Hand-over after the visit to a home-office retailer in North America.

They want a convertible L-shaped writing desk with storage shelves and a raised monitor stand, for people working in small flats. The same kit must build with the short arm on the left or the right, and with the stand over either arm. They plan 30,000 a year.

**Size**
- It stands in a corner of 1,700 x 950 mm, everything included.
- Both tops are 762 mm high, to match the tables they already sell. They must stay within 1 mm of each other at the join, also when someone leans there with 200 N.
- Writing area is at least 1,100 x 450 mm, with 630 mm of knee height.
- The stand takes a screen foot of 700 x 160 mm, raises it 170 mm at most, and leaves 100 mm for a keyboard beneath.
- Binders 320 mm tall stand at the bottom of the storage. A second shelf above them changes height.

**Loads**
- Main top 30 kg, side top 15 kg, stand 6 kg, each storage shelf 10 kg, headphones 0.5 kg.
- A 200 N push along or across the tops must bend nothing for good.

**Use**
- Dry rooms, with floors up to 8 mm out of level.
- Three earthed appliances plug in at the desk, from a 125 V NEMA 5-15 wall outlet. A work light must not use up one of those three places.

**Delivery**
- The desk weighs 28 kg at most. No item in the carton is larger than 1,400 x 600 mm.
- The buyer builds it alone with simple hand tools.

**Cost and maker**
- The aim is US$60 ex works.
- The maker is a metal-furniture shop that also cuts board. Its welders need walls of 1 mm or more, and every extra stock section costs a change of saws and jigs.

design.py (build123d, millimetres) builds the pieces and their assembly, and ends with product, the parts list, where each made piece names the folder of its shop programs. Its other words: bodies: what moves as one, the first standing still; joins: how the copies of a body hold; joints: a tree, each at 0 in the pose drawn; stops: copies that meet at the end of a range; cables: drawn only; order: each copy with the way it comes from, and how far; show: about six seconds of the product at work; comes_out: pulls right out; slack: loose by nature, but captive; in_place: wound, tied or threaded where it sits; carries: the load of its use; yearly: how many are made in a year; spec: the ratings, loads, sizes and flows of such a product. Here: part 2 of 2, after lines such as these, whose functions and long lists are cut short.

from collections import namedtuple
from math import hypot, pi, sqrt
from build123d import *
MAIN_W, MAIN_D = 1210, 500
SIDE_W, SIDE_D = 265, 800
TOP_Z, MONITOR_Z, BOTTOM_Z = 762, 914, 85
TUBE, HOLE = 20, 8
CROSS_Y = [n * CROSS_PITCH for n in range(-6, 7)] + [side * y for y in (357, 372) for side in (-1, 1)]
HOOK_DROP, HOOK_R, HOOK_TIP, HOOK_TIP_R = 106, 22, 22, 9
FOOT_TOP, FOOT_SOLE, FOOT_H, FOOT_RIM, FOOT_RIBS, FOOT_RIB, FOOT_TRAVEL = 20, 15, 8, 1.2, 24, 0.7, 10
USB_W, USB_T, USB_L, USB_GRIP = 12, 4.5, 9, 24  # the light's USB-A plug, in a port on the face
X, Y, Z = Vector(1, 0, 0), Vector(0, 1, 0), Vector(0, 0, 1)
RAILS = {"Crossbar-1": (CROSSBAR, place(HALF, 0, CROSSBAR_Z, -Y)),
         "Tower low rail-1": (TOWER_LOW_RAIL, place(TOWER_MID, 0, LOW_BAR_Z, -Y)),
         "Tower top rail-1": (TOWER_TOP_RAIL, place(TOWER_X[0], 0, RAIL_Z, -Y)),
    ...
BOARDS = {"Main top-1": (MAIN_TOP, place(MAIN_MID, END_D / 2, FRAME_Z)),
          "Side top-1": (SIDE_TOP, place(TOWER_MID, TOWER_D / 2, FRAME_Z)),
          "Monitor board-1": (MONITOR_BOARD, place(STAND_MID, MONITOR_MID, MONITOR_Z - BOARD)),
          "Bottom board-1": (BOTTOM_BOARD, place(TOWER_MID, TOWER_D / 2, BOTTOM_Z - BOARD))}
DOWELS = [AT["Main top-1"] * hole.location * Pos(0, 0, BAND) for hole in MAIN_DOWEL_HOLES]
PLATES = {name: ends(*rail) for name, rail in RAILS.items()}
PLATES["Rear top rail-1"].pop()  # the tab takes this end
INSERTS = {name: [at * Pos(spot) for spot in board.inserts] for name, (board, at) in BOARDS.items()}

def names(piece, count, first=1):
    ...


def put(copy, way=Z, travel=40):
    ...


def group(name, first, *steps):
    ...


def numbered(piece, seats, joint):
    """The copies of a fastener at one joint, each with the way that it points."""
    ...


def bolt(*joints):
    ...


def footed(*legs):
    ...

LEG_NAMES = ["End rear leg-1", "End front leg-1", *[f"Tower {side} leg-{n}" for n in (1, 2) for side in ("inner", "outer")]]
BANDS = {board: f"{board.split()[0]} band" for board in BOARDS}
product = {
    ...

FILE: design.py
    "order": [
        # At the factory; frames are coated before their plugs go in
        group("end frame", "End top bar-1", put(LEG_NAMES[:2], -Z), *footed(1, 2)),
        *[group(f"tower frame {n}", f"Tower top bar-{n}", put(LEG_NAMES[2 * n:2 * n + 2], -Z), put(f"Tower low bar-{n}", Y), *footed(2 * n + 1, 2 * n + 2)) for n in (1, 2)],
        *[group(rail, rail, *[put(*each) for each in numbered("Nut plate", PLATES, rail)], *[put("Rail tab-1", X)] * (rail == "Rear top rail-1")) for rail in RAILS],
        *[group(f"bracket {n}", f"Stand post-{n}", put([f"Upper arm-{n}", f"Lower arm-{n}"], -Y), put(f"Spacer-{n}"), put([f"Arm cap-{n}", f"Arm cap-{n + 2}"], -Y)) for n in (1, 2)],
        *[group(f"shelf tube {n}", f"Shelf tube-{n}", put(f"Shelf nut-{2 * n - 1}", Y), put(f"Shelf nut-{2 * n}", -Y)) for n in (1, 2)],
        group("wire shelf", "Long wire-1", put(names("Cross wire", len(CROSS_Y)), -Z), put(names("Long wire", 5, 2)), put("@shelf tube 1", -X), put("@shelf tube 2")),
        *[group(board, board, {"put": [f"{BANDS[board]}-1"], "in_place": "wound"}, put([insert for insert, _ in numbered("Board insert", INSERTS, board)], -Z),
                *[put(names("Dowel", len(DOWELS)), X)] * (board == "Main top-1")) for board in BOARDS],
        # At home; the tower's bolts stay slack until its board and shelf are in
        group("stand", "@Monitor board-1", put("LED strip-1", -Z), put(names("Strip clip", 3), -Z), put(names("Clip screw", 6), -Z),
              put(["@bracket 1"], -Z), put(["@bracket 2"], -Z), put("@Stand rail-1", -Z), *bolt("Stand rail-1", "Monitor board-1")),
        {"put": ["@tower frame 1"]}, put("@Tower low rail-1", -Y), put("@tower frame 2", -Y), *bolt("Tower low rail-1"),
        put("@Bottom board-1", X, 300), put(names("Board screw", 2), Y, 60), put(names("Board screw", 2, 3), -Y, 60), *bolt("Bottom board-1"),
        put("@wire shelf", X, 300), *bolt("shelf"),
        put("@Tower top rail-1"), put("@Tower top rail-2"), *bolt("Tower top rail-1", "Tower top rail-2"),
        group("end", "@end frame", put("@Crossbar-1", X), *bolt("Crossbar-1")),
        put("@Rear low rail-1", -X), put("@end", -X), put("@Rear top rail-1"), put("@Front top rail-1"),
        *bolt("Rear low rail-1", "Rear top rail-1", "tab", "Front top rail-1"),
        put(names("Brace", 2), Y), *bolt("braces"), put("Hook-1", -X), *bolt("hook"),
        put("@Side top-1"), *bolt("Side top-1"), put("@Main top-1", -X), *bolt("Main top-1"),
        # The dimmer and both plugs come on their leads, and the mains plug drops through the opening ahead of its unit
        put("Socket unit-1", Z, 70), put(names("Socket screw", 2)), put("Mains plug-1", X, 150),
        {"put": ["@stand"], "path": [[0, 0, -TUBE - 5], [0, 200, 0]]}, put(names("Long bolt", 4), -Z, 60),
        put("Dimmer-1", Y), put("USB plug-1"),
    ],

    "show": [{"move": {f"level {n}": 360 * FOOT_TRAVEL for n in range(1, 7)}, "seconds": 1.5},
             {"move": {f"level {n}": 0 for n in range(1, 7)}, "seconds": 1.5},
             {"move": {"unplug": USB_GRIP}, "seconds": 0.7}, {"move": {"unplug": 0}, "seconds": 0.7}, {"light": True, "seconds": 2}],
    "carries": [{"on": ["Main top-1"], "newtons": 353}, {"on": ["Side top-1"], "newtons": 177}, {"on": ["Monitor board-1"], "newtons": 69},
                {"on": names("Long wire", 5), "newtons": 113}, {"on": ["Bottom board-1"], "newtons": 113}, {"on": ["Hook-1"], "newtons": 10}],
    "spec": {"size": [MAIN_W + SIDE_W + 2 * HOOK_R, None, MONITOR_Z], "grams": 25000, "volts": 125},
}
